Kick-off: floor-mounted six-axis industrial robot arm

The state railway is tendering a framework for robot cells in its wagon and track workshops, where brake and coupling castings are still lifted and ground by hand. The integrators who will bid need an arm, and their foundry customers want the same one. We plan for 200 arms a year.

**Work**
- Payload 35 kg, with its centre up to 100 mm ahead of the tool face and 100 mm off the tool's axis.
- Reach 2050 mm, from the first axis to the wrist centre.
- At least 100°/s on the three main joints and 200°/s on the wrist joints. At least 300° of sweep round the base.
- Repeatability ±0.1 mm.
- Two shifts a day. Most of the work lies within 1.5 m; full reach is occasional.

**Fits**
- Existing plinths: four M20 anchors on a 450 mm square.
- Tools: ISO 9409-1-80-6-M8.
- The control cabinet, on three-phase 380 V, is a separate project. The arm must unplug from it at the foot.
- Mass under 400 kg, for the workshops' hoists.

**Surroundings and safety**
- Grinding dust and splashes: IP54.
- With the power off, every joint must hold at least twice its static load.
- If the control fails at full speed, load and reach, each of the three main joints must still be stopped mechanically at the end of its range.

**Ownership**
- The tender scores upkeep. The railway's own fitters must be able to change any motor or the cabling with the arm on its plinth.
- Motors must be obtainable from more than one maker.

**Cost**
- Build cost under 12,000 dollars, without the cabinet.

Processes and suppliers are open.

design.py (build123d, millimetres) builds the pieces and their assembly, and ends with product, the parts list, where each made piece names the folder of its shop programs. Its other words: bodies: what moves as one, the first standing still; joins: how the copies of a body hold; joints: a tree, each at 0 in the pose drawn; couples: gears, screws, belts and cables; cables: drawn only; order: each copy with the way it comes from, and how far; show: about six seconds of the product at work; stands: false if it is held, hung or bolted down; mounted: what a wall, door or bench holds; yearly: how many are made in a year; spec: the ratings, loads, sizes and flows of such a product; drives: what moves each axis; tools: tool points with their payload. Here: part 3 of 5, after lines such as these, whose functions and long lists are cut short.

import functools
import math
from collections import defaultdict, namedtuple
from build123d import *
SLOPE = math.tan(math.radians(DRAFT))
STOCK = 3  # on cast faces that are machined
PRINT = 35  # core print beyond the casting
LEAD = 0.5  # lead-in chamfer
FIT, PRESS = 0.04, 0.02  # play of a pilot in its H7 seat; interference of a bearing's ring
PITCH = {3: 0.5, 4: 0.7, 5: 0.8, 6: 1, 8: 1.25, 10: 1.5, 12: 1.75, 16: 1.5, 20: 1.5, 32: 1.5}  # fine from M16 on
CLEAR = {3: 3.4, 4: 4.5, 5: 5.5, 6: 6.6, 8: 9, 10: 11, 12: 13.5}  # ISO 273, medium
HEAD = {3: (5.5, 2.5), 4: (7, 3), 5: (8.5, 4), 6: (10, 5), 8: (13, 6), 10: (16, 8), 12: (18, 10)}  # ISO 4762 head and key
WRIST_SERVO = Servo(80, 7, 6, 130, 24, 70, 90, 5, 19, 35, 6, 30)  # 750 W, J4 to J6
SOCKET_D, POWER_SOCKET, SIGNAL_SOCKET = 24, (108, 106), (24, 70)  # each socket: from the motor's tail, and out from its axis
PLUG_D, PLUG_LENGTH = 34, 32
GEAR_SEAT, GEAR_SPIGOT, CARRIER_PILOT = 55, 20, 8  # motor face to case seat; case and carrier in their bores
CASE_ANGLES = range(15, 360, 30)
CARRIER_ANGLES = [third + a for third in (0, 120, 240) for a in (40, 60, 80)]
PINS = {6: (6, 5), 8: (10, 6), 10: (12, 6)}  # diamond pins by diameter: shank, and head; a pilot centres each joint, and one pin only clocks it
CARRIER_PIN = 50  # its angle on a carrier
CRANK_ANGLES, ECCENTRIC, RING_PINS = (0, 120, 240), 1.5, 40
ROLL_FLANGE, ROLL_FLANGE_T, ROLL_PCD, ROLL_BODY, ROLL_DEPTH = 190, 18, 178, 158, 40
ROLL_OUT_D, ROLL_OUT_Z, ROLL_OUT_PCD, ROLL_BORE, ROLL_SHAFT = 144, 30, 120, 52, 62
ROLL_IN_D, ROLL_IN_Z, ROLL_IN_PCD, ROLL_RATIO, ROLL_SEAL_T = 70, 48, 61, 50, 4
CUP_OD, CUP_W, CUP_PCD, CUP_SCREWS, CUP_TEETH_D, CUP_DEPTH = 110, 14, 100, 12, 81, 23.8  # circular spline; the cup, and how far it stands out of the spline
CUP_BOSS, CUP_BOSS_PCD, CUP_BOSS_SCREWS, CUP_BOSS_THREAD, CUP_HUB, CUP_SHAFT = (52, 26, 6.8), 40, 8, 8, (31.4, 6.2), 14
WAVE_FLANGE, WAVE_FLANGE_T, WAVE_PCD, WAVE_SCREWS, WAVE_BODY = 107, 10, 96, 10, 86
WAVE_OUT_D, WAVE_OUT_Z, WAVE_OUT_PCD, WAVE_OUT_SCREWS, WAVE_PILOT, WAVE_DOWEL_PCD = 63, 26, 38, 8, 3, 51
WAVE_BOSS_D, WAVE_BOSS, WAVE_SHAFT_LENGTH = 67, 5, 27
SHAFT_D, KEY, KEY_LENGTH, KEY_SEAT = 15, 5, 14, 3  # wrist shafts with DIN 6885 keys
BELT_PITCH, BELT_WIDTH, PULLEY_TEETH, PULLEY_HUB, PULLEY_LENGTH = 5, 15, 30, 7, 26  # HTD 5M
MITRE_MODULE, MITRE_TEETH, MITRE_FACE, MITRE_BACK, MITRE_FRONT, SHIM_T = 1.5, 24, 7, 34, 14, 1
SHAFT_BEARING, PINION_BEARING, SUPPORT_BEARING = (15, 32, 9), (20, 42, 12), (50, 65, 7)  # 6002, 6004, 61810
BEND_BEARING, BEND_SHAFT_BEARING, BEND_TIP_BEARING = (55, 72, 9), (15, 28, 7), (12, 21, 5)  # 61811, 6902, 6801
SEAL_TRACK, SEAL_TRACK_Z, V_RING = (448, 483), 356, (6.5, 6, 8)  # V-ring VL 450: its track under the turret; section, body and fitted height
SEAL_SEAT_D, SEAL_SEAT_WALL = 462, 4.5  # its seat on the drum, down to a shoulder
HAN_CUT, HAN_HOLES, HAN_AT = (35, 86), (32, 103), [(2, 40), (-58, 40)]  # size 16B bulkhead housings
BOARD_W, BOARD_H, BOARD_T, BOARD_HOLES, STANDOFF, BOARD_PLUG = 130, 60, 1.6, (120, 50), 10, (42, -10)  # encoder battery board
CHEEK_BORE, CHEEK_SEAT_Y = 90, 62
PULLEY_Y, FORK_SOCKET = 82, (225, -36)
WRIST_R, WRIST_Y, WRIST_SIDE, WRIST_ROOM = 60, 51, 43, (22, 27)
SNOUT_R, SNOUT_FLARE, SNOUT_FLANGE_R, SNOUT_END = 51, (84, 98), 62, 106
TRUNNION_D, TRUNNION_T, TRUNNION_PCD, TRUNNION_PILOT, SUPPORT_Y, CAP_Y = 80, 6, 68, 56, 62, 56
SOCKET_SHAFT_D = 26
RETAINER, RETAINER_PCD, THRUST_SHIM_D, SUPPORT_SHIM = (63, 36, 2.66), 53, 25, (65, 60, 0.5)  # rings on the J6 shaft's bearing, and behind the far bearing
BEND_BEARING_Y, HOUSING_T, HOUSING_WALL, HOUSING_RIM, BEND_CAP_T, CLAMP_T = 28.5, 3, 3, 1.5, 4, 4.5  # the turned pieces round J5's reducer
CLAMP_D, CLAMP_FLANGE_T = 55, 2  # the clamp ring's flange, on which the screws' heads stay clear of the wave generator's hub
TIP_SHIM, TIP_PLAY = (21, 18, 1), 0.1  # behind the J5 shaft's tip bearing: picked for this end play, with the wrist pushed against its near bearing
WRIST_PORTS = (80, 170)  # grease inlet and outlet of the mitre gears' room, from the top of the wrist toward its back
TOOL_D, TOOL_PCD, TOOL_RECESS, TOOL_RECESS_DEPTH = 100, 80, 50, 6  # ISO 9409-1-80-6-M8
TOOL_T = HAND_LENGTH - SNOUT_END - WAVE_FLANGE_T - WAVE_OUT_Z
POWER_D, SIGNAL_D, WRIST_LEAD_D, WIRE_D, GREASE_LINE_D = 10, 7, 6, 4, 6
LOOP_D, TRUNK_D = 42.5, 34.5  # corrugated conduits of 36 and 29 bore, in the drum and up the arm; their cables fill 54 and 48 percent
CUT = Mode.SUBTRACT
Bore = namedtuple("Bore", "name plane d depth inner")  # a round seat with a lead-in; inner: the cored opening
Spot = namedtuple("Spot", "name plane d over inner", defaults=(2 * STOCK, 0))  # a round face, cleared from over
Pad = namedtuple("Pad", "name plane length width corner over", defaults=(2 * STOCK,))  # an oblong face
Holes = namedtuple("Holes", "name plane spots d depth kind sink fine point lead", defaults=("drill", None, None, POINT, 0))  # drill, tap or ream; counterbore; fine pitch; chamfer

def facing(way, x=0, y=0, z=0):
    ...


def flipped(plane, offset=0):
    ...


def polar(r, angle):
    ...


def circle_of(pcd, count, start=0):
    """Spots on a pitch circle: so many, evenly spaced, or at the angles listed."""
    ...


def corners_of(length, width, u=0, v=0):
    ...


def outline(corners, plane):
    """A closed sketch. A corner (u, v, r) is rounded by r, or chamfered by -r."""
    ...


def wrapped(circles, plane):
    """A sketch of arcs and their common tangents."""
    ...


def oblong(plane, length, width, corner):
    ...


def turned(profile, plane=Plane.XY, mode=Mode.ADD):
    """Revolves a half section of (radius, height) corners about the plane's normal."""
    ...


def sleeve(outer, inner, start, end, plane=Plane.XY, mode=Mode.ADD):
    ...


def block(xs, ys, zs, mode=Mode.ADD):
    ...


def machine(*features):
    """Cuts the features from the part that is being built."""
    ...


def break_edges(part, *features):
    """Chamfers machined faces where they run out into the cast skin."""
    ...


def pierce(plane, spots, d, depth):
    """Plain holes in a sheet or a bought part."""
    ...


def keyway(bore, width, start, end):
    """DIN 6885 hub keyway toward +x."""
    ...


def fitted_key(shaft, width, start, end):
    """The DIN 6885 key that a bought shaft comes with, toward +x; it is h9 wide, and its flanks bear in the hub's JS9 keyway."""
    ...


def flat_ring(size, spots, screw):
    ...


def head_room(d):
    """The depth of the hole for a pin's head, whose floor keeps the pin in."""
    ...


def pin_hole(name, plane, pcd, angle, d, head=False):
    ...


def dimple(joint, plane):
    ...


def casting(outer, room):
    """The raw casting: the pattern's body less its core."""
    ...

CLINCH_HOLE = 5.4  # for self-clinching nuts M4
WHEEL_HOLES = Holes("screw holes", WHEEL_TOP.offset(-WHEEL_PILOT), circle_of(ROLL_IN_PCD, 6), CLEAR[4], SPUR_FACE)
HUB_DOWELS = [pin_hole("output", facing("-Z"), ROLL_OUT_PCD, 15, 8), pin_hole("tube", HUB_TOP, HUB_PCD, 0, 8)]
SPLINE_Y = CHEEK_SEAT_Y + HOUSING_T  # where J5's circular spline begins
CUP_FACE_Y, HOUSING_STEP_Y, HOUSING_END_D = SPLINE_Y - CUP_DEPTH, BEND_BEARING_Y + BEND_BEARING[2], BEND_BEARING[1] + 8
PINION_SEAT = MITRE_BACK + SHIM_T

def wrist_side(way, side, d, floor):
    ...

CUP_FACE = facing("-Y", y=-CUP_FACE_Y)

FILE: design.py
WRIST_NEAR = wrist_side("-Y", -1, CHEEK_BORE + 2, CUP_FACE_Y) + [
    Spot("housing's room", facing("-Y", y=1 - HOUSING_STEP_Y), CHEEK_BORE + 2, CUP_FACE_Y - HOUSING_STEP_Y + 1, BEND_BEARING[0] + PRESS),
    Spot("bearing journal", facing("-Y", y=-BEND_BEARING_Y), HOUSING_END_D + 2, HOUSING_STEP_Y - BEND_BEARING_Y, BEND_BEARING[0] + PRESS),
    Spot("outer ring's relief", facing("-Y", y=1 - BEND_BEARING_Y), HOUSING_END_D + 2, 1, BEND_BEARING[0] + 5),
    Bore("clamp ring pilot", CUP_FACE, CUP_BOSS[1], 4, 0),
    Holes("flexspline threads", CUP_FACE, circle_of(CUP_BOSS_PCD, CUP_BOSS_SCREWS, 22.5), CUP_BOSS_THREAD, CUP_FACE_Y - WRIST_ROOM[0] + 3, "tap")]
WRIST_FAR = wrist_side("+Y", 1, TRUNNION_D + 8, WRIST_SIDE) + [
    Bore("trunnion pilot", facing("+Y", y=WRIST_SIDE), TRUNNION_PILOT, WRIST_SIDE - WRIST_ROOM[1] + 1, TRUNNION_PILOT - 2 * STOCK - 2),
    Holes("trunnion threads", facing("+Y", y=WRIST_SIDE), circle_of(TRUNNION_PCD, 6, 30), 5, 12, "tap")]
SNOUT_PLANE, BEARING_FACE = facing("-X", -SNOUT_END), facing("-X", -PINION_SEAT - PINION_BEARING[2])
WRIST_SNOUT = [Spot("J6 unit face", SNOUT_PLANE, 2 * SNOUT_FLANGE_R + 2, 2 * STOCK + 1, WAVE_BOSS_D - 2 * STOCK - 2),
               Bore("J6 unit pilot", SNOUT_PLANE, WAVE_BOSS_D, WAVE_BOSS + 8, WAVE_BOSS_D - 2 * STOCK - 2),
               Spot("bearing face", BEARING_FACE, RETAINER[0] + 1, STOCK + 1, 30),
               Bore("pinion bearing seat", BEARING_FACE, PINION_BEARING[1] - PRESS, PINION_BEARING[2], 30),
               Bore("gear passage", facing("-X", -PINION_SEAT), PINION_BEARING[1] - 3, 8, 30),
               Holes("J6 unit threads", SNOUT_PLANE, circle_of(WAVE_PCD, WAVE_SCREWS), 5, 12, "tap")]
RETAINER_THREADS = Holes("retainer threads", BEARING_FACE, circle_of(RETAINER_PCD, 3, 90), 4, 9, "tap")

WRIST_GREASE = [Holes("grease port", Plane(Rot(0, angle, 0) * facing("+Z", z=WRIST_R).location), [(0, 0)], 10, 13, "tap", fine=1) for angle in WRIST_PORTS]
WRIST_MARKS = [dimple("J5", facing("+Z", 0, WRIST_Y - 5, WRIST_R - (WRIST_Y - 8) * SLOPE)), dimple("J6", facing("+Y", 4.5 - SNOUT_END, SNOUT_FLANGE_R))]


@functools.cache
def wrist_outer():
    side = WRIST_Y + STOCK
    with BuildPart() as body:
        turned([(0, -side), (WRIST_R - side * SLOPE, -side), (WRIST_R, 0), (WRIST_R - side * SLOPE, side), (0, side)], facing("+Y"))
        with BuildSketch(facing("-X", -10)):
            Ellipse(SNOUT_R - 1, WRIST_R - 2.5)
        with BuildSketch(facing("-X", -SNOUT_FLARE[0])):
            Ellipse(SNOUT_R - 0.6, SNOUT_R - 0.4)
        loft()
        turned([(0, SNOUT_FLARE[0] - 1), (SNOUT_R - 0.7, SNOUT_FLARE[0] - 1), (SNOUT_FLANGE_R, SNOUT_FLARE[1], 4), (SNOUT_FLANGE_R, SNOUT_END + 2),
                (WAVE_BOSS_D / 2 - 5, SNOUT_END + 5.5), (0, SNOUT_END + 5.5)], facing("-X"))
    return body.part


@functools.cache
def wrist_room():
    (near, far), web = WRIST_ROOM, PINION_SEAT + PINION_BEARING[2] + STOCK
    with BuildPart() as room:
        turned([(0, -near), (WRIST_R - 10, -near, 6), (WRIST_R - 10, far, 6), (0, far)], facing("+Y"))
        block((-WRIST_R, 7 - PINION_SEAT), (-WRIST_R, WRIST_R), (-WRIST_R, WRIST_R), CUT)
        sleeve(TRUNNION_PILOT - 2 * STOCK, 0, 0, WRIST_Y + PRINT, facing("+Y"))
        turned([(0, 0), (16, 0), (16, web), (SNOUT_R - 12, web, 4), (SNOUT_R - 12, SNOUT_END - 16, 4), (WAVE_BOSS_D / 2 - STOCK, SNOUT_END - 10),
                (WAVE_BOSS_D / 2 - STOCK, SNOUT_END + PRINT), (0, SNOUT_END + PRINT)], facing("-X"))
    return room.part


def make_wrist_body():
    with BuildPart() as body:
        casting(wrist_outer(), wrist_room())
        machine(*WRIST_NEAR, *WRIST_FAR, *WRIST_SNOUT, RETAINER_THREADS, *WRIST_GREASE, *WRIST_MARKS)
        break_edges(body.part, WRIST_NEAR[0], WRIST_FAR[0], WRIST_SNOUT[0])
    return body.part


def make_bearing_retainer():
    return flat_ring(RETAINER, RETAINER_THREADS.spots, 4)


# The turned pieces on the J5 axis keep their heights from the wrist centre
INNER_BEARING_Y, OUTER_BEARING_Y = MITRE_BACK + SHIM_T, PULLEY_Y - SHIM_T - SHAFT_BEARING[2]
TRUNNION_END, SEAT_R, JOURNAL_R = PULLEY_Y - SHIM_T, SHAFT_BEARING[1] / 2, (SUPPORT_BEARING[0] + PRESS) / 2
TRUNNION_OUTSIDE = [(TRUNNION_PILOT / 2 - FIT / 2, INNER_BEARING_Y, -LEAD), (TRUNNION_PILOT / 2 - FIT / 2, WRIST_SIDE), (TRUNNION_D / 2, WRIST_SIDE, -LEAD),
                    (TRUNNION_D / 2, WRIST_SIDE + TRUNNION_T, -LEAD), (27, WRIST_SIDE + TRUNNION_T), (27, SUPPORT_Y),
                    (JOURNAL_R, SUPPORT_Y), (JOURNAL_R, TRUNNION_END, -1)]
TRUNNION_INSIDE = [(SEAT_R, TRUNNION_END, -LEAD), (SEAT_R, OUTER_BEARING_Y), (SEAT_R - 2, OUTER_BEARING_Y), (SEAT_R - 2, INNER_BEARING_Y + SHAFT_BEARING[2]),
                   (SEAT_R, INNER_BEARING_Y + SHAFT_BEARING[2]), (SEAT_R, INNER_BEARING_Y, -LEAD)]
TRUNNION_HOLES = Holes("screw holes", facing("+Z", z=WRIST_SIDE + TRUNNION_T), circle_of(TRUNNION_PCD, 6, 30), CLEAR[5], TRUNNION_T + 1)


def make_trunnion():
    with BuildPart() as trunnion:
        turned(TRUNNION_OUTSIDE + TRUNNION_INSIDE)
        machine(TRUNNION_HOLES)
    return trunnion.part


# The wrist is located along J5 between its two bearings; a shim behind the far one is picked for 0.05 of end play
CAP_LIP, CAP_SEAT_R = SUPPORT_Y + SUPPORT_BEARING[2] + SUPPORT_SHIM[2], SUPPORT_BEARING[1] / 2 + 0.01
CAP_END, CHEEK_PILOT_R = CAP_LIP + 4, (CHEEK_BORE - FIT) / 2
CAP_OUTSIDE = [(CHEEK_PILOT_R, CAP_Y, -LEAD), (CHEEK_PILOT_R, CHEEK_SEAT_Y), (CUP_OD / 2, CHEEK_SEAT_Y, -LEAD), (CUP_OD / 2, CAP_END, -LEAD)]
CAP_INSIDE = [(30.5, CAP_END, -LEAD), (30.5, CAP_LIP), (CAP_SEAT_R, CAP_LIP), (CAP_SEAT_R, CAP_Y, -LEAD)]
CAP_HOLES = Holes("screw holes", facing("+Z", z=CAP_END), circle_of(CUP_PCD, CUP_SCREWS), CLEAR[5], CAP_END - CHEEK_SEAT_Y + 1)


def make_support_cap():
    with BuildPart() as cap:
        turned(CAP_OUTSIDE + CAP_INSIDE)
        machine(CAP_HOLES)
    return cap.part


# J5's housing holds the near bearing and centres the circular spline; its cap holds the input shaft
RIM_R, HOUSING_BORE_R, BEND_SEAT_R = CUP_OD / 2 + HOUSING_RIM, CHEEK_BORE / 2 - HOUSING_WALL, BEND_BEARING[1] / 2 + 0.01
HOUSING_OUTSIDE = [(HOUSING_END_D / 2, BEND_BEARING_Y, -LEAD), (HOUSING_END_D / 2, HOUSING_STEP_Y), (CHEEK_PILOT_R, HOUSING_STEP_Y, -1), (CHEEK_PILOT_R, CHEEK_SEAT_Y),
                   (RIM_R, CHEEK_SEAT_Y), (RIM_R, SPLINE_Y + WAVE_PILOT)]
HOUSING_INSIDE = [(CUP_OD / 2, SPLINE_Y + WAVE_PILOT, -LEAD), (CUP_OD / 2, SPLINE_Y), (HOUSING_BORE_R, SPLINE_Y), (HOUSING_BORE_R, CUP_FACE_Y + 2), (HOUSING_BORE_R - 2, CUP_FACE_Y - 1),
                  (BEND_SEAT_R - 2, CUP_FACE_Y - 1), (BEND_SEAT_R - 2, HOUSING_STEP_Y), (BEND_SEAT_R, HOUSING_STEP_Y), (BEND_SEAT_R, BEND_BEARING_Y, -LEAD)]
HOUSING_HOLES = Holes("screw holes", facing("+Z", z=SPLINE_Y), CAP_HOLES.spots, CLEAR[5], HOUSING_T + 1)


def make_j5_housing():
    with BuildPart() as housing:
        turned(HOUSING_OUTSIDE + HOUSING_INSIDE)
        machine(HOUSING_HOLES)
    return housing.part


SPLINE_END, BEND_PULLEY_Y = SPLINE_Y + CUP_W, PULLEY_Y + PULLEY_HUB
BEND_SHAFT_BEARING_Y, BEND_CAP_SEAT_R = SPLINE_END + 1, BEND_SHAFT_BEARING[1] / 2
BEND_CAP_LIP = BEND_SHAFT_BEARING_Y + BEND_SHAFT_BEARING[2]
BEND_CAP_OUTSIDE = [(RIM_R, SPLINE_END - WAVE_PILOT), (RIM_R, SPLINE_END + BEND_CAP_T, -LEAD), (BEND_CAP_SEAT_R + 8, SPLINE_END + BEND_CAP_T), (BEND_CAP_SEAT_R + 4, BEND_PULLEY_Y - 0.8)]
BEND_CAP_INSIDE = [(BEND_CAP_SEAT_R - 2, BEND_PULLEY_Y - 0.8), (BEND_CAP_SEAT_R - 2, BEND_CAP_LIP), (BEND_CAP_SEAT_R, BEND_CAP_LIP), (BEND_CAP_SEAT_R, BEND_SHAFT_BEARING_Y, -LEAD),
                   (HOUSING_BORE_R, BEND_SHAFT_BEARING_Y), (HOUSING_BORE_R, SPLINE_END), (CUP_OD / 2, SPLINE_END), (CUP_OD / 2, SPLINE_END - WAVE_PILOT, -LEAD)]
BEND_CAP_HOLES = Holes("screw holes", facing("+Z", z=SPLINE_END + BEND_CAP_T), CAP_HOLES.spots, CLEAR[5], BEND_CAP_T + 1)


def make_j5_cap():
    with BuildPart() as cap:
        turned(BEND_CAP_OUTSIDE + BEND_CAP_INSIDE)
        machine(BEND_CAP_HOLES)
    return cap.part


CLAMP_Y = CUP_FACE_Y + CUP_BOSS[2]
CLAMP_END, CLAMP_PILOT_R, TIP_SEAT_R = CLAMP_Y + CLAMP_T, (CUP_BOSS[1] - FIT) / 2, BEND_TIP_BEARING[1] / 2
CLAMP_SCREW_Y, TIP_BEARING_Y = CLAMP_Y + CLAMP_FLANGE_T, CLAMP_END - BEND_TIP_BEARING[2]
TIP_SEAT_Y = TIP_BEARING_Y - TIP_PLAY - TIP_SHIM[2]
CLAMP_SECTION = [(CLAMP_PILOT_R, CUP_FACE_Y - WAVE_PILOT, -LEAD), (CLAMP_PILOT_R, CLAMP_Y), (CLAMP_D / 2, CLAMP_Y, -LEAD), (CLAMP_D / 2, CLAMP_SCREW_Y, -LEAD),
                 (CLAMP_PILOT_R, CLAMP_SCREW_Y), (CLAMP_PILOT_R, CLAMP_END, -LEAD),
                 (TIP_SEAT_R, CLAMP_END, -LEAD), (TIP_SEAT_R, TIP_SEAT_Y), (TIP_SEAT_R - 1.5, TIP_SEAT_Y), (TIP_SEAT_R - 1.5, CUP_FACE_Y - WAVE_PILOT, -LEAD)]
CLAMP_HOLES = Holes("screw holes", facing("+Z", z=CLAMP_SCREW_Y), WRIST_NEAR[-1].spots, CLEAR[CUP_BOSS_THREAD], CLAMP_FLANGE_T + 1)


def make_clamp_ring():
    with BuildPart() as ring:  # centres the flexspline on the wrist body, seats its screws' heads, and holds the input shaft's tip
        turned(CLAMP_SECTION)
        machine(CLAMP_HOLES)
    return ring.part


def key_seat(z, r=SHAFT_D / 2):
    return Pad("key seat", Plane((r - KEY_SEAT, 0, z), (0, 0, 1), (1, 0, 0)), KEY_LENGTH, KEY, KEY / 2, KEY_SEAT + 1)


MITRE_KEY_AT, PULLEY_KEY_AT, PULLEY_END = (MITRE_FRONT + MITRE_BACK) / 2, PULLEY_Y + PULLEY_LENGTH / 2, PULLEY_Y + PULLEY_LENGTH
CROSS_SECTION = [(SHAFT_D / 2, MITRE_FRONT, -LEAD), (SHAFT_D / 2, INNER_BEARING_Y + SHAFT_BEARING[2]), (9.5, INNER_BEARING_Y + SHAFT_BEARING[2]),
                 (9.5, OUTER_BEARING_Y), (SHAFT_D / 2, OUTER_BEARING_Y), (SHAFT_D / 2, PULLEY_END, -LEAD)]
CROSS_KEY_SEATS = [key_seat(MITRE_KEY_AT), key_seat(PULLEY_KEY_AT)]


def make_cross_shaft():
    with BuildPart() as shaft:
        turned([(0, MITRE_FRONT), *CROSS_SECTION, (0, PULLEY_END)])
        machine(*CROSS_KEY_SEATS)
    return shaft.part


GENERATOR_END = SPLINE_END - 0.3
GENERATOR_KEY_AT, BEND_KEY_AT = GENERATOR_END - KEY_LENGTH / 2 - 2, (BEND_PULLEY_Y + PULLEY_END) / 2
BEND_SHAFT_SECTION = [(0, TIP_BEARING_Y), (BEND_TIP_BEARING[0] / 2, TIP_BEARING_Y, -LEAD), (BEND_TIP_BEARING[0] / 2, CLAMP_END), (CUP_SHAFT / 2, CLAMP_END), (CUP_SHAFT / 2, GENERATOR_END),
                      (9, GENERATOR_END), (9, BEND_SHAFT_BEARING_Y), (SHAFT_D / 2, BEND_SHAFT_BEARING_Y), (SHAFT_D / 2, PULLEY_END, -LEAD), (0, PULLEY_END)]
BEND_KEY_SEATS = [key_seat(GENERATOR_KEY_AT, CUP_SHAFT / 2), key_seat(BEND_KEY_AT)]


def make_j5_shaft():
    with BuildPart() as shaft:  # its collar lies between the wave generator and the cap's bearing, its shoulder on the tip's bearing
        turned(BEND_SHAFT_SECTION)
        machine(*BEND_KEY_SEATS)
    return shaft.part


SOCKET_END = SNOUT_END - WAVE_BOSS - 1
SOCKET_FLOOR = SNOUT_END - WAVE_BOSS - WAVE_SHAFT_LENGTH - 1
# The journal ends short of its bearing's face, so that the gear's thrust goes through a wide shim into the inner ring
J6_JOURNAL_R, J6_JOURNAL = (PINION_BEARING[0] + PRESS / 2) / 2, (PINION_SEAT + 0.3, PINION_SEAT + PINION_BEARING[2])  # k5
J6_SHAFT_OUTSIDE = [(SHAFT_D / 2, MITRE_FRONT, -LEAD), (SHAFT_D / 2, J6_JOURNAL[0]), (J6_JOURNAL_R, J6_JOURNAL[0], -LEAD),
                    (J6_JOURNAL_R, J6_JOURNAL[1]), (SOCKET_SHAFT_D / 2, J6_JOURNAL[1]), (SOCKET_SHAFT_D / 2, SOCKET_END, -LEAD)]
J6_SHAFT_INSIDE = [(SHAFT_D / 2, SOCKET_END, -LEAD), (SHAFT_D / 2, SOCKET_FLOOR), (0, SOCKET_FLOOR)]
J6_SHAFT_SEATS = [key_seat(MITRE_KEY_AT), Pad("key slot", Plane((6, 0, SOCKET_END - 9), (0, 0, 1), (1, 0, 0)), 32, KEY, KEY / 2, 8)]


def make_j6_shaft():
    with BuildPart() as shaft:
        turned([(0, MITRE_FRONT), *J6_SHAFT_OUTSIDE, *J6_SHAFT_INSIDE])
        machine(*J6_SHAFT_SEATS)
    return shaft.part


TOOL_FACE, TOOL_FLOOR = facing("+Z", z=TOOL_T), TOOL_T - TOOL_RECESS_DEPTH
TOOL_SECTION = [(0, 0), (WAVE_OUT_D / 2, 0), (WAVE_OUT_D / 2, -WAVE_PILOT, -LEAD), (TOOL_D / 2, -WAVE_PILOT, -2), (TOOL_D / 2, TOOL_T, -1),
                (TOOL_RECESS / 2, TOOL_T, -LEAD), (TOOL_RECESS / 2, TOOL_FLOOR), (0, TOOL_FLOOR)]
TOOL_THREADS = Holes("tool threads", TOOL_FACE, circle_of(TOOL_PCD, 6, 30), 8, 13, "tap")
TOOL_PIN = Holes("pin hole", TOOL_FACE, circle_of(TOOL_PCD, 1), 8, 10, "ream")
TOOL_HOLES = Holes("output screw holes", facing("+Z", z=TOOL_FLOOR), circle_of(WAVE_OUT_PCD, WAVE_OUT_SCREWS, 22.5), CLEAR[6], TOOL_FLOOR + 1, sink=(11, 6))
TOOL_DOWELS = pin_hole("J6 output", facing("-Z"), WAVE_DOWEL_PCD, 0, 6)
TOOL_MARK = dimple("J6", facing("+X", TOOL_D / 2, 0, TOOL_T / 4))


def make_tool_flange():
    with BuildPart() as flange:
        turned(TOOL_SECTION)
        machine(TOOL_THREADS, TOOL_PIN, TOOL_HOLES, TOOL_DOWELS, TOOL_MARK)
    return flange.part


# ================================================================ bought parts
def thread(male, d, start, end, pitch=None):
    return {"male": male, "d": d, "pitch": pitch or PITCH[d], "from": list(start), "to": list(end)}


def tapped(d, spots, start, end):
    return [thread(False, d, (u, v, start), (u, v, end)) for u, v in spots]


def hexagon(flats, start, end, mode=Mode.ADD):
    with BuildSketch(Plane.XY.offset(start)) as section:
        RegularPolygon(flats / 2, 6, major_radius=False)
    extrude(section.sketch, end - start, (0, 0, 1), mode=mode)


def shank(d, length):
    turned([(0, 0), (d / 2, 0), (d / 2, -length, -0.1 * min(d, 6)), (0, -length)])


def make_cap_screw(d, length):
    head, key = HEAD[d]
    with BuildPart() as screw:  # ISO 4762
        shank(d, length)
        turned([(0, 0), (head / 2, 0), (head / 2, d, -0.1 * d), (0, d)])
        hexagon(key, 0.45 * d, d, CUT)
    return screw.part


def make_button_screw(d, length):
    head, high = 1.9 * d, 0.55 * d
    with BuildPart() as screw:  # ISO 7380
        shank(d, length)
        turned([(0, 0), (head / 2, 0), (head / 2, 0.15 * high), (0.42 * head, 0.55 * high), (0.22 * head, high), (0, high)])
        hexagon(HEAD[d - 1][1], 0.4 * high, high, CUT)
    return screw.part


def make_set_screw(d, length):
    with BuildPart() as screw:  # ISO 4026
        shank(d, length)
        hexagon(d / 2, -0.4 * length, 0, CUT)
    return screw.part


HEXAGON = {4: (7, 2.8, 3.2), 8: (13, 5.3, 6.8), 16: (19, None, 3), 20: (24, None, 3), 32: (36, None, 4)}  # across flats, height of head, height of nut


def make_hexagon_bolt(d, length):
    with BuildPart() as bolt:  # ISO 4017
        shank(d, length)
        hexagon(HEXAGON[d][0], 0, HEXAGON[d][1])
    return bolt.part


def make_nut(d):
    with BuildPart() as nut:
        hexagon(HEXAGON[d][0], 0, HEXAGON[d][2])
        sleeve(d, 0, 0, HEXAGON[d][2], mode=CUT)
    return nut.part


def make_ring(outer, inner, length):
    """A washer, a shim or a bearing's ring."""
    with BuildPart() as ring:
        sleeve(outer, inner, 0, length)
    return ring.part


def race_of(size):
    """The outside of a ball bearing's inner ring."""
    return round(size[0] + 0.33 * (size[1] - size[0]), 1)


def make_inner_ring(size):
    return make_ring(race_of(size), size[0], size[2])


def make_outer_ring(size):
    return make_ring(size[1], race_of(size) + 0.6, size[2])


def make_thin_ring(size, inner):
    """A ring of a thin section bearing; its balls are one band"""
    bore, outside, wide = size
    with BuildPart() as ring:
        add(make_inner_ring(size) if inner else make_outer_ring(size))
        with Locations((0, 0, wide / 2)):
            Torus((bore + outside) / 4, 2.2 - FIT * inner, mode=Mode.ADD if inner else CUT)
    return ring.part


def make_lip_seal(shaft, outside, wide):
    seat, lip = outside / 2, shaft / 2 - 0.3
    with BuildPart() as seal:  # its lip looks toward the grease, at z = 0, and is drawn into the shaft
        turned([(seat, 0), (seat, wide), (lip + 0.8, wide), (lip, 1.2), (lip + 0.8, 0.5), (lip + 1.7, wide - 1), (seat - 1, wide - 1), (seat - 1, 0)])
    return seal.part


CORD, GROOVE_W, GROOVE_DEPTH = 3, 4, 2.4  # O-rings, squeezed by a fifth
SERVO_SEAL, WRIST_SERVO_SEAL, THIN_CORD, ROLL_SEAL_Z = 158, 72, 2, -6


def make_o_ring(bore, cord=CORD):
    with BuildPart() as ring:
        Torus((bore + cord) / 2, cord / 2)
    return ring.part


def seal_groove(bore, plane, cord=CORD):
    wide, deep = GROOVE_W * cord / CORD, GROOVE_DEPTH * cord / CORD
    sleeve(bore + cord + wide, bore + cord - wide, -deep, 0, plane, CUT)


def make_diamond_pin(d):
    (deep, high), land = PINS[d], 0.3 * d
    with BuildPart() as pin:  # its head bears only toward +y and -y, and is relieved toward the pilot
        turned([(0, -deep), ((d + PRESS) / 2, -deep, -LEAD), ((d + PRESS) / 2, 0), (0, 0)])
        with BuildPart():
            turned([(0, 0), (d / 2 - 0.005, 0), (d / 2 - 0.005, high - 0.2 * d), (0.44 * d, high), (0, high)])
            extrude(outline([(0.38 * d, 0), (land / 2, d / 2), (-land / 2, d / 2), (-0.38 * d, 0), (-land / 2, -d / 2), (land / 2, -d / 2)], Plane.XY), high, mode=Mode.INTERSECT)
    return pin.part


def make_key():
    with BuildPart() as key:  # DIN 6885 A
        extrude(oblong(Plane.XY, KEY_LENGTH, KEY, KEY / 2), KEY)
    return key.part


EYES = {10: (17, 25, 8, 45, 25), 12: (20.5, 30, 10, 54, 30)}  # DIN 580: thread length, collar and its height, ring outside and inside


def make_eye_bolt(d):
    length, collar, high, outer, inner = EYES[d]
    wire = (outer - inner) / 2
    with BuildPart() as eye:
        shank(d, length)
        turned([(0, 0), (collar / 2, 0), (collar / 2, 0.45 * high), (0.28 * wire, high), (0, high)])
        with Locations(Location((0, 0, outer / 2 - 0.5), (90, 0, 0))):
            Torus((outer - wire) / 2, wire / 2)
    return eye.part


NIPPLE_THREAD, PLUG_THREAD, FITTING_HIGH = 5.5, 8, 17


def make_grease_nipple():
    with BuildPart() as nipple:  # DIN 71412 A, M10 x 1
        shank(10, NIPPLE_THREAD)
        hexagon(11, 0, 3)
        turned([(0, 3), (3, 3), (2.45, 4.4), (2.45, 5.8), (3.25, 6.8), (3.25, 7.9), (1.6, 10.5), (0, 10.5)])
        sleeve(2.5, 0, -NIPPLE_THREAD, 9, mode=CUT)
    return nipple.part


def make_grease_plug():
    with BuildPart() as plug:  # DIN 908, M10 x 1
        shank(10, PLUG_THREAD)
        turned([(0, 0), (7, 0), (7, 3, -LEAD), (0, 3)])
        hexagon(5, -2, 3, CUT)
    return plug.part


def make_taper_plug():
    with BuildPart() as plug:  # DIN 906, M10 x 1; drawn without its taper
        shank(10, PLUG_THREAD)
        hexagon(5, -4, 0, CUT)
    return plug.part


def make_relief_valve():
    with BuildPart() as valve:  # M10 x 1
        shank(10, PLUG_THREAD)
        hexagon(13, 0, 5)
        turned([(0, 5), (4.5, 5), (4.5, 11, 1.5), (0, 11)])
        sleeve(4, 0, -PLUG_THREAD, 8, mode=CUT)
    return valve.part


def make_line_fitting():
    with BuildPart() as fitting:  # compression fitting for a 6 mm grease line, M10 x 1
        shank(10, PLUG_THREAD)
        sleeve(10, 0, 0, FITTING_HIGH)
        hexagon(12, 0, 4)
        hexagon(12, 7, FITTING_HIGH)
        sleeve(4, 0, -PLUG_THREAD, 0, mode=CUT)
        sleeve(GREASE_LINE_D, 0, 0, FITTING_HIGH, mode=CUT)
    return fitting.part


def make_blanking_plug():
    with BuildPart() as plug:  # rubber, for an 8 mm hole
        shank(8.6, 8)
        sleeve(11, 0, 0, 1.5)
    return plug.part


def make_line_grommet():
    with BuildPart() as grommet:  # seals the grease line in an 8 mm hole
        add(make_blanking_plug())
        sleeve(GREASE_LINE_D, 0, -10, 2, mode=CUT)
    return grommet.part


def make_v_ring():
    (section, body, fitted), r = V_RING, SEAL_SEAT_D / 2 - 0.2
    with BuildPart() as ring:  # stretched onto its seat; its lip is drawn into the track
        turned([(r, 0), (r + section, 0), (r + section, body - 2), (r + 2, body - 1.5), (r + section, fitted - 1), (r + section - 0.7, fitted + 0.5), (r, body - 0.5)])
    return ring.part


def make_clinch_nut():
    with BuildPart() as nut:  # M4
        turned([(2, -0.9), (CLINCH_HOLE / 2, -0.9), (CLINCH_HOLE / 2, 0), (3.95, 0), (3.95, 2), (2, 2)])
    return nut.part


# ---------------------------------------------------------------- servo motors: the flange's face on z = 0, the sockets toward +x
ServoInside = namedtuple("ServoInside", "bore air journal race wide front tail")
SERVO_SPIGOT, SHAFT_THREAD, SOCKET_LENGTH, SHAFT_SEAL_T = 3, 20, 12, 7
WRIST_PLUGS, WRIST_PLUG_TOP, WRIST_PLUG_SIZE = (40, 116), 49, 18  # from the flange, out from the axis, and across


def servo_inside(s):
    """Stator outside and inside, the bearings' sizes, and where the front shield and the frame end."""
    wide = round(0.11 * s.frame)
    return ServoInside(round(0.88 * s.frame), round(0.54 * s.frame), s.shaft + 1, round(0.48 * s.frame), wide, -wide - 5, s.cap - s.length)


def make_servo_housing(s):
    i, body, cap = servo_inside(s), round(0.93 * s.frame), round(0.35 * s.frame)
    screws = circle_of(s.pcd, 4, 45)
    with BuildPart() as housing:
        extrude(oblong(Plane.XY, s.frame, s.frame, s.corner), -s.flange)
        sleeve(s.pilot - FIT, 0, 0, SERVO_SPIGOT)
        with BuildSketch(Plane.XY.offset(i.tail)):
            Rectangle(body, body)
            Circle(0.59 * s.frame, mode=Mode.INTERSECT)
            with Locations(*screws):
                Circle(s.screw, mode=CUT)  # flutes for the mounting screws
        extrude(amount=-i.tail - s.flange)
        turned([(0, i.tail), (cap + 2, i.tail), (cap, -s.length, 3), (0, -s.length)])  # encoder cap
        if s.frame > WRIST_SERVO.frame:
            pierce(Plane.XY.offset(-s.length + s.cap - 8), circle_of(2 * cap, 4, 45), 15, s.cap)
            for (from_tail, out), size in ((POWER_SOCKET, 52), (SIGNAL_SOCKET, 40)):
                seat = facing("+X", out, 0, from_tail - s.length)
                extrude(oblong(seat, size + 6, size, 4), -30)
                sleeve(SOCKET_D, 0, 0, SOCKET_LENGTH, seat)
            seal_groove(SERVO_SEAL, Plane.XY)
        else:
            for z in WRIST_PLUGS:  # low connectors, their leads toward +y and -y
                extrude(oblong(facing("+X", WRIST_PLUG_TOP, 0, -z), WRIST_PLUG_SIZE + 8, WRIST_PLUG_SIZE, 2), -WRIST_PLUG_SIZE - 6)
            seal_groove(WRIST_SERVO_SEAL, Plane.XY, THIN_CORD)
        pierce(Plane.XY, screws, CLEAR[s.screw], s.flange)
        sleeve(s.seal, 0, SERVO_SPIGOT - SHAFT_SEAL_T, SERVO_SPIGOT, mode=CUT)  # seat of the oil seal
        turned([(0, SERVO_SPIGOT), (s.shaft / 2 + 1, SERVO_SPIGOT), (s.shaft / 2 + 1, -5), (i.race / 2, -5), (i.race / 2, i.front), (i.bore / 2, i.front),
                (i.bore / 2, i.tail + i.wide + 3), (i.race / 2, i.tail + i.wide + 3), (i.race / 2, i.tail + 3), (s.shaft / 2 + 1, i.tail + 3),
                (s.shaft / 2 + 1, i.tail), (cap - 10, i.tail), (cap - 10, 3 - s.length), (0, 3 - s.length)], mode=CUT)
    return housing.part


def brake_span(s):
    i = servo_inside(s)
    return i.tail + i.wide + 3, i.tail + i.wide + 3 + round(0.17 * s.frame)


def make_servo_stator(s):
    i, low = servo_inside(s), brake_span(s)[1] + 2
    ends, high = round(0.07 * s.frame), i.front - 2
    with BuildPart() as stator:  # laminations and end windings
        turned([(i.air / 2, low + ends), (i.air / 2 + 3, low + ends), (i.air / 2 + 3, low, 2), (i.bore / 2 - 4, low, 2), (i.bore / 2 - 4, low + ends), (i.bore / 2, low + ends),
                (i.bore / 2, high - ends), (i.bore / 2 - 4, high - ends), (i.bore / 2 - 4, high, 2), (i.air / 2 + 3, high, 2), (i.air / 2 + 3, high - ends), (i.air / 2, high - ends)])
    return stator.part


def make_servo_rotor(s):
    i, (back, top) = servo_inside(s), brake_span(s)
    ends, r, collar = round(0.07 * s.frame) + 2, i.journal / 2 - FIT, i.journal / 2 + 3
    with BuildPart() as rotor:  # shaft, magnets and brake disc
        turned([(0, s.shaft_length), (s.shaft / 2 - 0.005, s.shaft_length, -LEAD), (s.shaft / 2 - 0.005, -4), (r, -4), (r, i.front - FIT), (collar, i.front - FIT),
                (collar, i.front - ends), (i.air / 2 - 1, i.front - ends), (i.air / 2 - 1, top + ends), (collar, top + ends), (collar, top - 4),
                (i.air / 2, top - 4), (i.air / 2, top - 7), (collar, top - 7), (collar, back + FIT), (r, back + FIT), (r, i.tail + 4), (4, i.tail + 4),
                (4, i.tail - s.cap / 2), (0, i.tail - s.cap / 2)])
        fitted_key(s.shaft, s.key, s.shaft_length - 2, 0.35 * s.shaft_length)
        if s.frame > WRIST_SERVO.frame:
            sleeve(8, 0, s.shaft_length - SHAFT_THREAD, s.shaft_length, mode=CUT)
    return rotor.part


def make_servo_bearing(s):
    i = servo_inside(s)
    return make_ring(i.race, i.journal, i.wide)


def make_servo_seal(s):
    return make_lip_seal(s.shaft, s.seal, SHAFT_SEAL_T)  # keeps the reducer's grease from bearing and brake


def make_servo_brake(s):
    i, (back, top) = servo_inside(s), brake_span(s)
    hole = i.race / 2 - 2
    with BuildPart() as brake:  # spring-applied, 24 V
        turned([(hole, back), (i.bore / 2 - 5, back), (i.bore / 2 - 5, top), (hole, top), (hole, top - 3.8), (i.air / 2 + 1, top - 3.8), (i.air / 2 + 1, top - 7.2), (hole, top - 7.2)])
    return brake.part


def make_servo_encoder(s):
    i = servo_inside(s)
    with BuildPart() as encoder:  # 23 bits, multi-turn
        sleeve(2 * (round(0.35 * s.frame) - 10), 8.2, i.tail - 0.6 * s.cap, i.tail)
    return encoder.part


PLUG_SEAT, PLUG_OUTLET = 2, (26, 22)


def make_motor_plug():
    with BuildPart() as plug:  # keyed right-angle plug with a coupling nut; its cable leaves toward +x
        turned([(0, 0), (PLUG_D / 2, 0, -1), (PLUG_D / 2, 13, -1), (14, 13), (14, PLUG_LENGTH, 3), (0, PLUG_LENGTH)])
        sleeve(17, 0, 0, PLUG_OUTLET[0], facing("+X", z=PLUG_OUTLET[1]))
        sleeve(SOCKET_D, 0, 0, SOCKET_LENGTH - PLUG_SEAT, mode=CUT)
    return plug.part


# ---------------------------------------------------------------- cycloidal reducers: the case's seat on z = 0, the output toward +z
CycloidalInside = namedtuple("CycloidalInside", "end seat race ring pin low high crank post hole")
LIP_SEAL_T, SPUR_POCKET, CARRIER_THREAD, INPUT_GEAR_FROM = 7, 15, 20, 5


def cycloidal_inside(g):
    """Radii of bearing seats and pin ring, the discs' zone, and the radii of cranks, posts and middle hole."""
    end, seat = g.out_z - 12, g.body / 2 - 7
    return CycloidalInside(end, seat, seat - round(0.8 * g.bearing), seat - 4, g.screw / 4, 1 + g.bearing - GEAR_SPIGOT, end - LIP_SEAL_T - 1 - g.bearing,
                           round(0.3 * g.crank_r), round(0.3 * g.crank_r) + 1, round(0.59 * g.crank_r) - 0.5)


def post_spots(g):
    return circle_of(g.out_pcd - 16, CRANK_ANGLES, 60)


def make_cycloidal_case(g):
    i, r = cycloidal_inside(g), (g.body - FIT) / 2
    with BuildPart() as case:
        turned([(i.seat, -GEAR_SPIGOT), (r, -GEAR_SPIGOT, -1), (r, 0), (g.flange / 2, 0, -LEAD), (g.flange / 2, g.flange_t, -LEAD), (r, g.flange_t), (r, i.end, -1),
                (i.seat, i.end), (i.seat, i.high), (i.ring, i.high), (i.ring, i.low), (i.seat, i.low)])
        with BuildSketch(Plane.XY.offset(i.low)):
            with PolarLocations(i.ring, RING_PINS):
                Circle(i.pin)
        extrude(amount=i.high - i.low)
        pierce(Plane.XY.offset(g.flange_t), circle_of(g.pcd, CASE_ANGLES), CLEAR[g.screw] - LEAD, g.flange_t)
        seal_groove(g.body + 2, flipped(Plane.XY))
    return case.part


def make_cycloidal_carrier(g):
    i, r, back = cycloidal_inside(g), (g.out_d - FIT) / 2, 1 - GEAR_SPIGOT
    shoulder, cranks = i.high + g.bearing + FIT, circle_of(2 * g.crank_r, CRANK_ANGLES)
    with BuildPart() as carrier:
        turned([(i.hole, back - 0.9), (i.race + 3, back - 0.9), (i.race + 3, back - FIT), (i.race - FIT, back - FIT), (i.race - FIT, i.low), (i.hole, i.low)])
        turned([(g.pinion / 2 + 3, i.high), (i.race - FIT, i.high), (i.race - FIT, shoulder), (r, shoulder), (r, g.out_z, -LEAD), (g.pinion / 2 + 3, g.out_z)])
        with BuildSketch(Plane.XY.offset(i.low)):
            with Locations(*post_spots(g)):
                Circle(i.post)
        extrude(amount=i.high - i.low)
        pierce(Plane.XY.offset(g.out_z), cranks, 2 * i.crank, g.out_z + GEAR_SPIGOT)
        pierce(Plane.XY.offset(g.out_z), cranks, 2 * g.crank_r - g.pinion + 2, SPUR_POCKET)
        pierce(Plane.XY.offset(g.out_z), circle_of(g.out_pcd, CARRIER_ANGLES), g.screw, CARRIER_THREAD)
        pierce(Plane.XY.offset(g.out_z), circle_of(g.dowel_pcd, [CARRIER_PIN]), g.dowel, head_room(g.dowel))
    return carrier.part


def disc_t(g):
    i = cycloidal_inside(g)
    return (i.high - i.low - 3) / 2


def make_cycloidal_disc(g, side):
    i = cycloidal_inside(g)
    tip = i.ring - i.pin - ECCENTRIC - 0.2
    with BuildPart() as disc:
        with BuildSketch():
            with Locations((side * ECCENTRIC, 0)):
                Circle(tip)
                with PolarLocations(tip + 1.5, RING_PINS - 1, 90 - 90 * side):
                    Circle(2 * ECCENTRIC + 1.5, mode=CUT)  # lobes
                with Locations(*circle_of(2 * g.crank_r, CRANK_ANGLES)):
                    Circle(i.crank + ECCENTRIC + 0.5, mode=CUT)
                with Locations(*post_spots(g)):
                    Circle(i.post + 2 * ECCENTRIC, mode=CUT)
            Circle(i.hole, mode=CUT)
        extrude(amount=disc_t(g))
    return disc.part


def make_cycloidal_crank(g):
    i = cycloidal_inside(g)
    with BuildPart() as crank:  # with its roller bearings and spur gear
        sleeve(2 * i.crank, 0, 1 - GEAR_SPIGOT, g.out_z - 4)
        sleeve(2 * g.crank_r - g.pinion - 0.4, 0, g.out_z - SPUR_POCKET + 1, g.out_z - 4)
        for side, z in ((1, i.low + 1), (-1, i.low + 2 + disc_t(g))):
            sleeve(2 * (i.crank + ECCENTRIC) + 1, 0, z, z + disc_t(g), facing("+Z", side * ECCENTRIC))
    return crank.part


def make_cycloidal_bearing(g):
    i = cycloidal_inside(g)
    return make_ring(2 * i.seat, 2 * i.race, g.bearing)


def make_cycloidal_seal(g):
    seat, lip = cycloidal_inside(g).seat, g.out_d / 2
    with BuildPart() as seal:
        turned([(seat, 0), (seat, LIP_SEAL_T), (lip + 1, LIP_SEAL_T), (lip - 0.5, 3), (lip - 0.5, 2), (lip + 2, 2), (lip + 2.5, LIP_SEAL_T - 1.5), (seat - 1, LIP_SEAL_T - 1.5), (seat - 1, 0)])
    return seal.part


def make_input_gear(g, s):
    hub, start = cycloidal_inside(g).hole - 1.5, INPUT_GEAR_FROM - GEAR_SEAT
    with BuildPart() as gear:  # comes with the reducer, bored for the motor
        turned([(s.shaft / 2, start, -LEAD), (hub, start, -LEAD), (hub, 5), (g.pinion / 2, 12), (g.pinion / 2, g.out_z - 4, -1), (CLEAR[8] / 2, g.out_z - 4), (CLEAR[8] / 2, 0), (s.shaft / 2, 0)])
        keyway(s.shaft, s.key, start, 0)
    return gear.part

# ---------------------------------------------------------------- strain wave reducers
ROLL_BEARING, ROLL_THREAD = (138, 166, 2, 16), 15  # crossed roller ring: bore, outside, from, to
ROLL_CUP = 114


def make_roll_housing():
    r, (bore, race, low, high) = (ROLL_BODY - FIT) / 2, ROLL_BEARING
    with BuildPart() as housing:  # with the circular spline
        turned([(ROLL_IN_D / 2 + FIT, -ROLL_DEPTH), (r, -ROLL_DEPTH, -1), (r, 0), (ROLL_FLANGE / 2, 0, -LEAD), (ROLL_FLANGE / 2, ROLL_FLANGE_T, -LEAD), (r, ROLL_FLANGE_T),
                (r, ROLL_OUT_Z - 5, -LEAD), (ROLL_OUT_D / 2 + 0.3, ROLL_OUT_Z - 5), (ROLL_OUT_D / 2 + 0.3, high), (race / 2, high), (race / 2, low), (bore / 2 + 4, low),
                (bore / 2 + 4, -10), (ROLL_CUP / 2 + 0.3, -10), (ROLL_CUP / 2 + 0.3, -31), (ROLL_IN_D / 2 + FIT, -31)])
        pierce(Plane.XY.offset(ROLL_FLANGE_T), circle_of(ROLL_PCD, 12, 15), CLEAR[6], ROLL_FLANGE_T)
        sleeve(ROLL_BODY, ROLL_BODY - 2 * GROOVE_DEPTH, ROLL_SEAL_Z - GROOVE_W / 2, ROLL_SEAL_Z + GROOVE_W / 2, mode=CUT)
    return housing.part


def make_roll_output():
    r, bore, (race, _, low, high) = (ROLL_OUT_D - FIT) / 2, ROLL_SHAFT / 2 + FIT, ROLL_BEARING
    with BuildPart() as output:  # with the flexspline
        turned([(bore, ROLL_OUT_Z), (r, ROLL_OUT_Z, -LEAD), (r, high + FIT), (race / 2 - FIT, high + FIT), (race / 2 - FIT, low - FIT), (race / 2 + 3, low - FIT), (race / 2 + 3, low - 3),
                (ROLL_CUP / 2, low - 3), (ROLL_CUP / 2, -30), (ROLL_CUP / 2 - 1.2, -30), (ROLL_CUP / 2 - 1.2, low), (bore, low),
                (bore, low + 4), (bore + 5, low + 4), (bore + 5, low + 11), (bore, low + 11)])
        pierce(Plane.XY.offset(ROLL_OUT_Z), circle_of(ROLL_OUT_PCD, 12), 8, ROLL_THREAD)
        pierce(Plane.XY.offset(ROLL_OUT_Z), [(u, -v) for u, v in HUB_DOWELS[0].spots], HUB_DOWELS[0].d, head_room(HUB_DOWELS[0].d))
    return output.part


def make_roll_input():
    bore, r, end, cam, low = ROLL_BORE / 2, ROLL_SHAFT / 2, (ROLL_IN_D - FIT / 2) / 2, ROLL_CUP / 2 - 1.3, ROLL_BEARING[2]
    with BuildPart() as shaft:  # with the wave generator and its bearings
        turned([(bore, -ROLL_IN_Z), (end, -ROLL_IN_Z, -LEAD), (end, -30.9), (cam - 4, -30.9), (cam - 4, -29), (cam, -29), (cam, -13), (r, -13), (r, low + 4 + FIT),
                (r + 5, low + 4 + FIT), (r + 5, low + 11 - FIT), (r, low + 11 - FIT), (r, ROLL_OUT_Z - 1), (bore, ROLL_OUT_Z - 1)])
        sleeve(ROLL_IN_D + 4, ROLL_SHAFT, -ROLL_DEPTH - 2, -ROLL_DEPTH - FIT)  # its retaining ring
        pierce(facing("-Z", z=-ROLL_IN_Z), WHEEL_HOLES.spots, 4, ROLL_THREAD)
    return shaft.part


CUP_R, CUP_WALL, GENERATOR_SET = CUP_TEETH_D / 2, 1, SPLINE_Y - CUP_HUB[1] / 2  # the parts of J5's set keep their heights from the wrist centre; their fine teeth aren't drawn


def make_circular_spline():
    r = (CUP_OD - FIT) / 2
    with BuildPart() as spline:
        turned([(CUP_R + 0.2, SPLINE_Y), (r, SPLINE_Y, -LEAD), (r, SPLINE_END, -LEAD), (CUP_R + 0.2, SPLINE_END)])
        pierce(facing("+Z", z=SPLINE_END), CAP_HOLES.spots, CLEAR[5], CUP_W)
    return spline.part


def make_flexspline():
    boss, bore, floor = CUP_BOSS[0] / 2, CUP_BOSS[1] / 2, CUP_FACE_Y + LEAD
    with BuildPart() as cup:
        turned([(bore, CUP_FACE_Y), (boss, CUP_FACE_Y), (boss, floor), (CUP_R, floor, 4), (CUP_R, SPLINE_END), (CUP_R - CUP_WALL, SPLINE_END),
                (CUP_R - CUP_WALL, floor + CUP_WALL, 3), (boss, floor + CUP_WALL), (boss, CLAMP_Y), (bore, CLAMP_Y)])
        pierce(facing("+Z", z=CLAMP_Y), CLAMP_HOLES.spots, CLEAR[CUP_BOSS_THREAD], CUP_BOSS[2])
    return cup.part


def make_wave_generator():
    cam, hub, start = CUP_R - CUP_WALL - 0.1, CUP_HUB[0] / 2, SPLINE_Y - CUP_HUB[1]
    with BuildPart() as generator:  # with its thin bearing
        turned([(CUP_SHAFT / 2, start), (hub, start), (hub, SPLINE_Y), (cam, SPLINE_Y, -LEAD), (cam, GENERATOR_END), (CUP_SHAFT / 2, GENERATOR_END)])
        keyway(CUP_SHAFT, KEY, start, GENERATOR_END)
        sleeve(SET_SCREW[0], 0, 0, 2 * hub, facing("+Y", z=GENERATOR_SET), CUT)
    return generator.part


WAVE_BACK = -WAVE_OUT_Z - WAVE_FLANGE_T  # the output's face lies on z = 0
WAVE_END, WAVE_BEARING, WAVE_CUP, WAVE_THREAD = WAVE_BACK - WAVE_BOSS - WAVE_SHAFT_LENGTH, (58, 76, -15, -7), 64, 12


def make_wave_housing():
    r, boss, (_, race, low, high) = (WAVE_BODY - FIT) / 2, (WAVE_BOSS_D - FIT) / 2, WAVE_BEARING
    with BuildPart() as housing:  # with the circular spline
        turned([(SHAFT_D / 2 + FIT, WAVE_BACK - WAVE_BOSS), (boss, WAVE_BACK - WAVE_BOSS, -LEAD), (boss, WAVE_BACK), (WAVE_FLANGE / 2, WAVE_BACK, -LEAD), (WAVE_FLANGE / 2, -WAVE_OUT_Z, -LEAD),
                (r, -WAVE_OUT_Z), (r, -5, -1), (WAVE_OUT_D / 2 + 0.3, -5), (WAVE_OUT_D / 2 + 0.3, high), (race / 2, high), (race / 2, low), (race / 2 - 3, low), (race / 2 - 3, -24),
                (WAVE_CUP / 2 + 0.3, -24), (WAVE_CUP / 2 + 0.3, -34), (SHAFT_D / 2 + FIT, -34)])
        pierce(Plane.XY.offset(-WAVE_OUT_Z), circle_of(WAVE_PCD, WAVE_SCREWS), CLEAR[5], WAVE_FLANGE_T)
    return housing.part


def make_wave_output():
    r, (race, _, low, high) = (WAVE_OUT_D - FIT) / 2, WAVE_BEARING
    with BuildPart() as output:  # with the flexspline
        turned([(0, 0), (r, 0, -LEAD), (r, high + FIT), (race / 2 - FIT, high + FIT), (race / 2 - FIT, low - FIT), (WAVE_CUP / 2, low - FIT), (WAVE_CUP / 2, -33),
                (WAVE_CUP / 2 - 0.9, -33), (WAVE_CUP / 2 - 0.9, low - 2), (SHAFT_D / 2 + FIT, low - 2), (SHAFT_D / 2 + FIT, low), (12 + FIT, low), (12 + FIT, -10), (0, -10)])
        pierce(Plane.XY, circle_of(WAVE_OUT_PCD, WAVE_OUT_SCREWS, 22.5), 6, WAVE_THREAD)
        pierce(Plane.XY, circle_of(WAVE_DOWEL_PCD, 1), 6, head_room(6))
    return output.part


def make_wave_input():
    r, cam, low = SHAFT_D / 2 - 0.005, WAVE_CUP / 2 - 1, WAVE_BEARING[2]
    with BuildPart() as shaft:  # with the wave generator and its bearings
        turned([(0, -10 - FIT), (12, -10 - FIT), (12, low + FIT), (r, low + FIT), (r, -24), (cam, -24), (cam, -32.5), (12, -32.5), (12, -33.9), (r, -33.9), (r, WAVE_END, -LEAD), (0, WAVE_END)])
        fitted_key(SHAFT_D, KEY, WAVE_END + 3, WAVE_END + 21)
    return shaft.part


def make_roller_ring(size):
    bore, outside, low, high = size
    with BuildPart() as ring:  # crossed rollers with their races
        sleeve(outside, bore, low, high)
    return ring.part


# ---------------------------------------------------------------- wrist belts and mitre gears
PULLEY_R, PULLEY_HUB_D, PULLEY_FLANGE, PULLEY_FLANGE_T = BELT_PITCH * PULLEY_TEETH / math.tau, 33, 51, 1.5
BELT_LAND, BELT_BACK, BELT_TOOTH = 0.57, 1.17, [(0.58, 1.94), (1.07, 1.6), (1.44, 0.97), (1.6, 0)]  # from the pitch line; half a tooth
BELT_Y = PULLEY_Y + (PULLEY_HUB + PULLEY_LENGTH) / 2
SET_SCREW, MITRE_HUB_D, MITRE_SET = (5, 6), 30, 28


def make_pulley(bore, key, flanged):
    tip = PULLEY_R - BELT_LAND
    with BuildPart() as pulley:  # HTD 5M
        sleeve(PULLEY_HUB_D, 0, 0, PULLEY_HUB)
        for z in (PULLEY_HUB, PULLEY_LENGTH - PULLEY_FLANGE_T):  # the motor's pulley has no flanges, so that the slack belt slides over it
            sleeve(PULLEY_FLANGE if flanged else PULLEY_HUB_D, 0, z, z + PULLEY_FLANGE_T)
        with BuildSketch(Plane.XY.offset(PULLEY_HUB + PULLEY_FLANGE_T)):
            Circle(tip)
            with PolarLocations(tip, PULLEY_TEETH):
                SlotOverall(4.4, 3.3, mode=CUT)
        extrude(amount=PULLEY_LENGTH - PULLEY_HUB - 2 * PULLEY_FLANGE_T)
        sleeve(bore, 0, 0, PULLEY_LENGTH, mode=CUT)
        keyway(bore, key, 0, PULLEY_LENGTH)
        sleeve(SET_SCREW[0], 0, 0, PULLEY_HUB_D, facing("+Y", z=PULLEY_HUB / 2), CUT)
    return pulley.part


def make_hubless_pulley():
    with BuildPart() as pulley:  # its set screw lies under a tooth
        add(make_pulley(SHAFT_D, KEY, flanged=True))
        sleeve(PULLEY_FLANGE, 0, 0, PULLEY_HUB, mode=CUT)
        sleeve(SET_SCREW[0], 0, 0, PULLEY_FLANGE, facing("+Y", z=BELT_Y - PULLEY_Y), CUT)
    return pulley.part


def make_belt(centres):
    def on_belt(s, out):
        """The point so far along the loop from the top of the pulley at the origin, and so far outside the pitch line."""
        lap, s = divmod(s, centres + math.pi * PULLEY_R)
        u, v = polar(PULLEY_R + out, 90 - math.degrees(max(s - centres, 0) / PULLEY_R))
        u += min(s, centres)
        return (centres - u, -v) if lap % 2 else (u, v)

    tooth = [(-u, depth) for u, depth in BELT_TOOTH[::-1]] + BELT_TOOTH
    teeth = [on_belt(k * BELT_PITCH + u, -BELT_LAND - depth) for k in range(2 * centres // BELT_PITCH + PULLEY_TEETH) for u, depth in tooth]
    with BuildPart() as belt:
        back = wrapped([(x, 0, PULLEY_R + BELT_BACK) for x in (0, centres)], Plane.XY)
        extrude(Face(back.face().outer_wire(), [Wire.make_polygon(teeth)]), BELT_WIDTH / 2, both=True)
    return belt.part


def make_mitre_gear():
    """The cone's apex at the origin, the first tooth on +x."""
    pitch_r, m, lean = MITRE_MODULE * MITRE_TEETH / 2, MITRE_MODULE, math.sqrt(0.5)
    toe = 1 - MITRE_FACE * lean / pitch_r
    flank = [(-1.4 * m, 1.0 * m), (-0.6 * m, 0.9 * m), (0, 0.73 * m), (0.5 * m, 0.55 * m), (m, 0.31 * m)]  # height on the back cone, half thickness
    section = [Vector(pitch_r + h * lean, side * half, pitch_r - h * lean) for side in (-1, 1) for h, half in flank[::-side]]
    root_r, root_z = pitch_r - 1.2 * m * lean, pitch_r + 1.2 * m * lean
    tooth = Solid.make_loft([Wire.make_polygon([p * scale for p in section]) for scale in (toe + 0.01, 0.99)], ruled=True)
    with BuildPart() as gear:
        turned([(SHAFT_D / 2, MITRE_FRONT + 1), (toe * root_r - 1, MITRE_FRONT + 1), (toe * root_r, toe * root_z), (root_r, root_z), (MITRE_HUB_D / 2, root_z + 2),
                (MITRE_HUB_D / 2, MITRE_BACK, -LEAD), (SHAFT_D / 2, MITRE_BACK)])
        with PolarLocations(0, MITRE_TEETH):
            add(tooth)
        keyway(SHAFT_D, KEY, MITRE_FRONT, MITRE_BACK)
        sleeve(SET_SCREW[0], 0, 0, MITRE_HUB_D, facing("+Y", z=MITRE_SET), CUT)
    return gear.part


# ---------------------------------------------------------------- connectors, glands and clamps
GLAND_THREAD, GLAND_HIGH, GLAND_BORE, GLAND_INSERT = 8, 31, 24, 12
MOTOR_GLAND_WAYS = [(POWER_D, (0, 5.5)), (POWER_D, (0, -5.5)), (SIGNAL_D, (7.5, 0)), (SIGNAL_D, (-7.5, 0))]  # each cable's size and place
J3_GLAND_WAYS = [(POWER_D, (4, -4)), (SIGNAL_D, (-4, 4))]
WRIST_GLAND_WAYS = [(WRIST_LEAD_D, spot) for spot in circle_of(14, 5, 162)]
SWIVEL_D, SWIVEL_HIGH, SWIVEL_BORE = 46, 45, 27
HAN_FLANGE, HAN_COLLAR, HAN_HIGH, HAN_TAIL = (45, 115, 4), (43, 93), 28, 20
USER_TAIL, USER_HIGH, STANDOFF_STUD = 10, 22, 4
LUG_T_EARTH, LUG_REACH, LOCK_WASHERS = 1, 27, {6: (11, 6.4, 0.7), 8: (15, 8.4, 0.8)}  # DIN 6798 A, drawn without teeth


def make_gland(ways):
    flats = HEXAGON[32][0]
    with BuildPart() as gland:  # M32, with a rubber insert that its cap squeezes onto each cable
        shank(32, GLAND_THREAD)
        turned([(0, 0), (0.48 * flats, 0), (0.48 * flats, GLAND_HIGH, 0.2 * flats), (0, GLAND_HIGH)])
        hexagon(flats, 0, 0.22 * GLAND_HIGH)
        hexagon(flats, 0.3 * GLAND_HIGH, 0.64 * GLAND_HIGH)
        sleeve(GLAND_BORE, 0, -GLAND_THREAD, GLAND_HIGH - GLAND_INSERT, mode=CUT)
        for d, spot in ways:
            pierce(Plane.XY.offset(GLAND_HIGH), [spot], d + FIT, GLAND_INSERT + 1)
    return gland.part


def make_conduit_fitting():
    with BuildPart() as fitting:  # M32; its thread turns in its body, so that it is screwed in with the harness on, and lets the conduit untwist
        shank(32, GLAND_THREAD)
        hexagon(HEXAGON[32][0], 0, 8)
        turned([(0, 8), (SWIVEL_D / 2, 8, -1), (SWIVEL_D / 2, SWIVEL_HIGH, 3), (0, SWIVEL_HIGH)])
        sleeve(SWIVEL_BORE, 0, -GLAND_THREAD, SWIVEL_HIGH, mode=CUT)
        sleeve(TRUNK_D + 0.2, 0, SWIVEL_HIGH / 2, SWIVEL_HIGH, mode=CUT)
    return fitting.part


def make_heavy_connector():
    with BuildPart() as housing:  # size 16B bulkhead housing with its keyed insert
        extrude(oblong(Plane.XY, *HAN_FLANGE[:2], 5), HAN_FLANGE[2])
        extrude(oblong(Plane.XY, *HAN_COLLAR, 4), HAN_HIGH)
        extrude(oblong(Plane.XY, HAN_CUT[0] - 1, HAN_CUT[1] - 2, 4), -HAN_TAIL)
        extrude(oblong(Plane.XY.offset(HAN_HIGH), HAN_CUT[0], HAN_CUT[1] - 2, 3), -16, mode=CUT)
        with BuildSketch(Plane.XY.offset(HAN_HIGH - 16)):
            with GridLocations(8, 9, 3, 8):
                Circle(1.25)
        extrude(amount=10)
        for s in (-1, 1):  # studs for the locking levers
            sleeve(5, 0, HAN_COLLAR[0] / 2 - 1, HAN_COLLAR[0] / 2 + 4, facing("+X" if s > 0 else "-X", z=HAN_HIGH - 9))
        pierce(Plane.XY.offset(HAN_FLANGE[2]), corners_of(*HAN_HOLES), CLEAR[4], HAN_FLANGE[2])
    return housing.part


def make_user_socket():
    with BuildPart() as socket:  # twelve pins, under its cap
        shank(20, USER_TAIL)
        hexagon(24, 0, 4)
        turned([(0, 4), (10, 4), (10, 9), (14, 9, -1), (14, USER_HIGH, 2), (0, USER_HIGH)])
    return socket.part


SOCKET_TAIL, SOCKET_NECK, SOCKET_NOSE, LEAD_PLUG_LENGTH = 20, 8, 17, 32


def make_lead_socket(c):
    with BuildPart() as socket:  # keyed; on its lead from the trunk, and held from behind in the bracket by a nut
        turned([(0, -SOCKET_TAIL), (c.neck / 2 - 1, -SOCKET_TAIL, -2), (c.neck / 2 - 1, -3), (c.neck / 2 + 2, -3), (c.neck / 2 + 2, 0), (c.neck / 2, 0),
                (c.neck / 2, SOCKET_NECK, -LEAD), (c.nose / 2, SOCKET_NECK), (c.nose / 2, SOCKET_NOSE, -LEAD), (0, SOCKET_NOSE)])
    return socket.part


def make_lead_plug(c):
    with BuildPart() as plug:  # keyed, with a coupling nut
        turned([(c.nose / 2, 0), (c.body / 2, 0, -1), (c.body / 2, 13, -1), (c.body / 2 - 1.5, 13), (c.body / 2 - 1.5, LEAD_PLUG_LENGTH, 2), (0, LEAD_PLUG_LENGTH),
                (0, SOCKET_NOSE - SOCKET_NECK + LEAD), (c.nose / 2, SOCKET_NOSE - SOCKET_NECK + LEAD)])
    return plug.part


def make_standoff():
    with BuildPart() as standoff:
        shank(3, STANDOFF_STUD)
        hexagon(5.5, 0, STANDOFF)
        sleeve(3, 0, STANDOFF - 6, STANDOFF, mode=CUT)
    return standoff.part
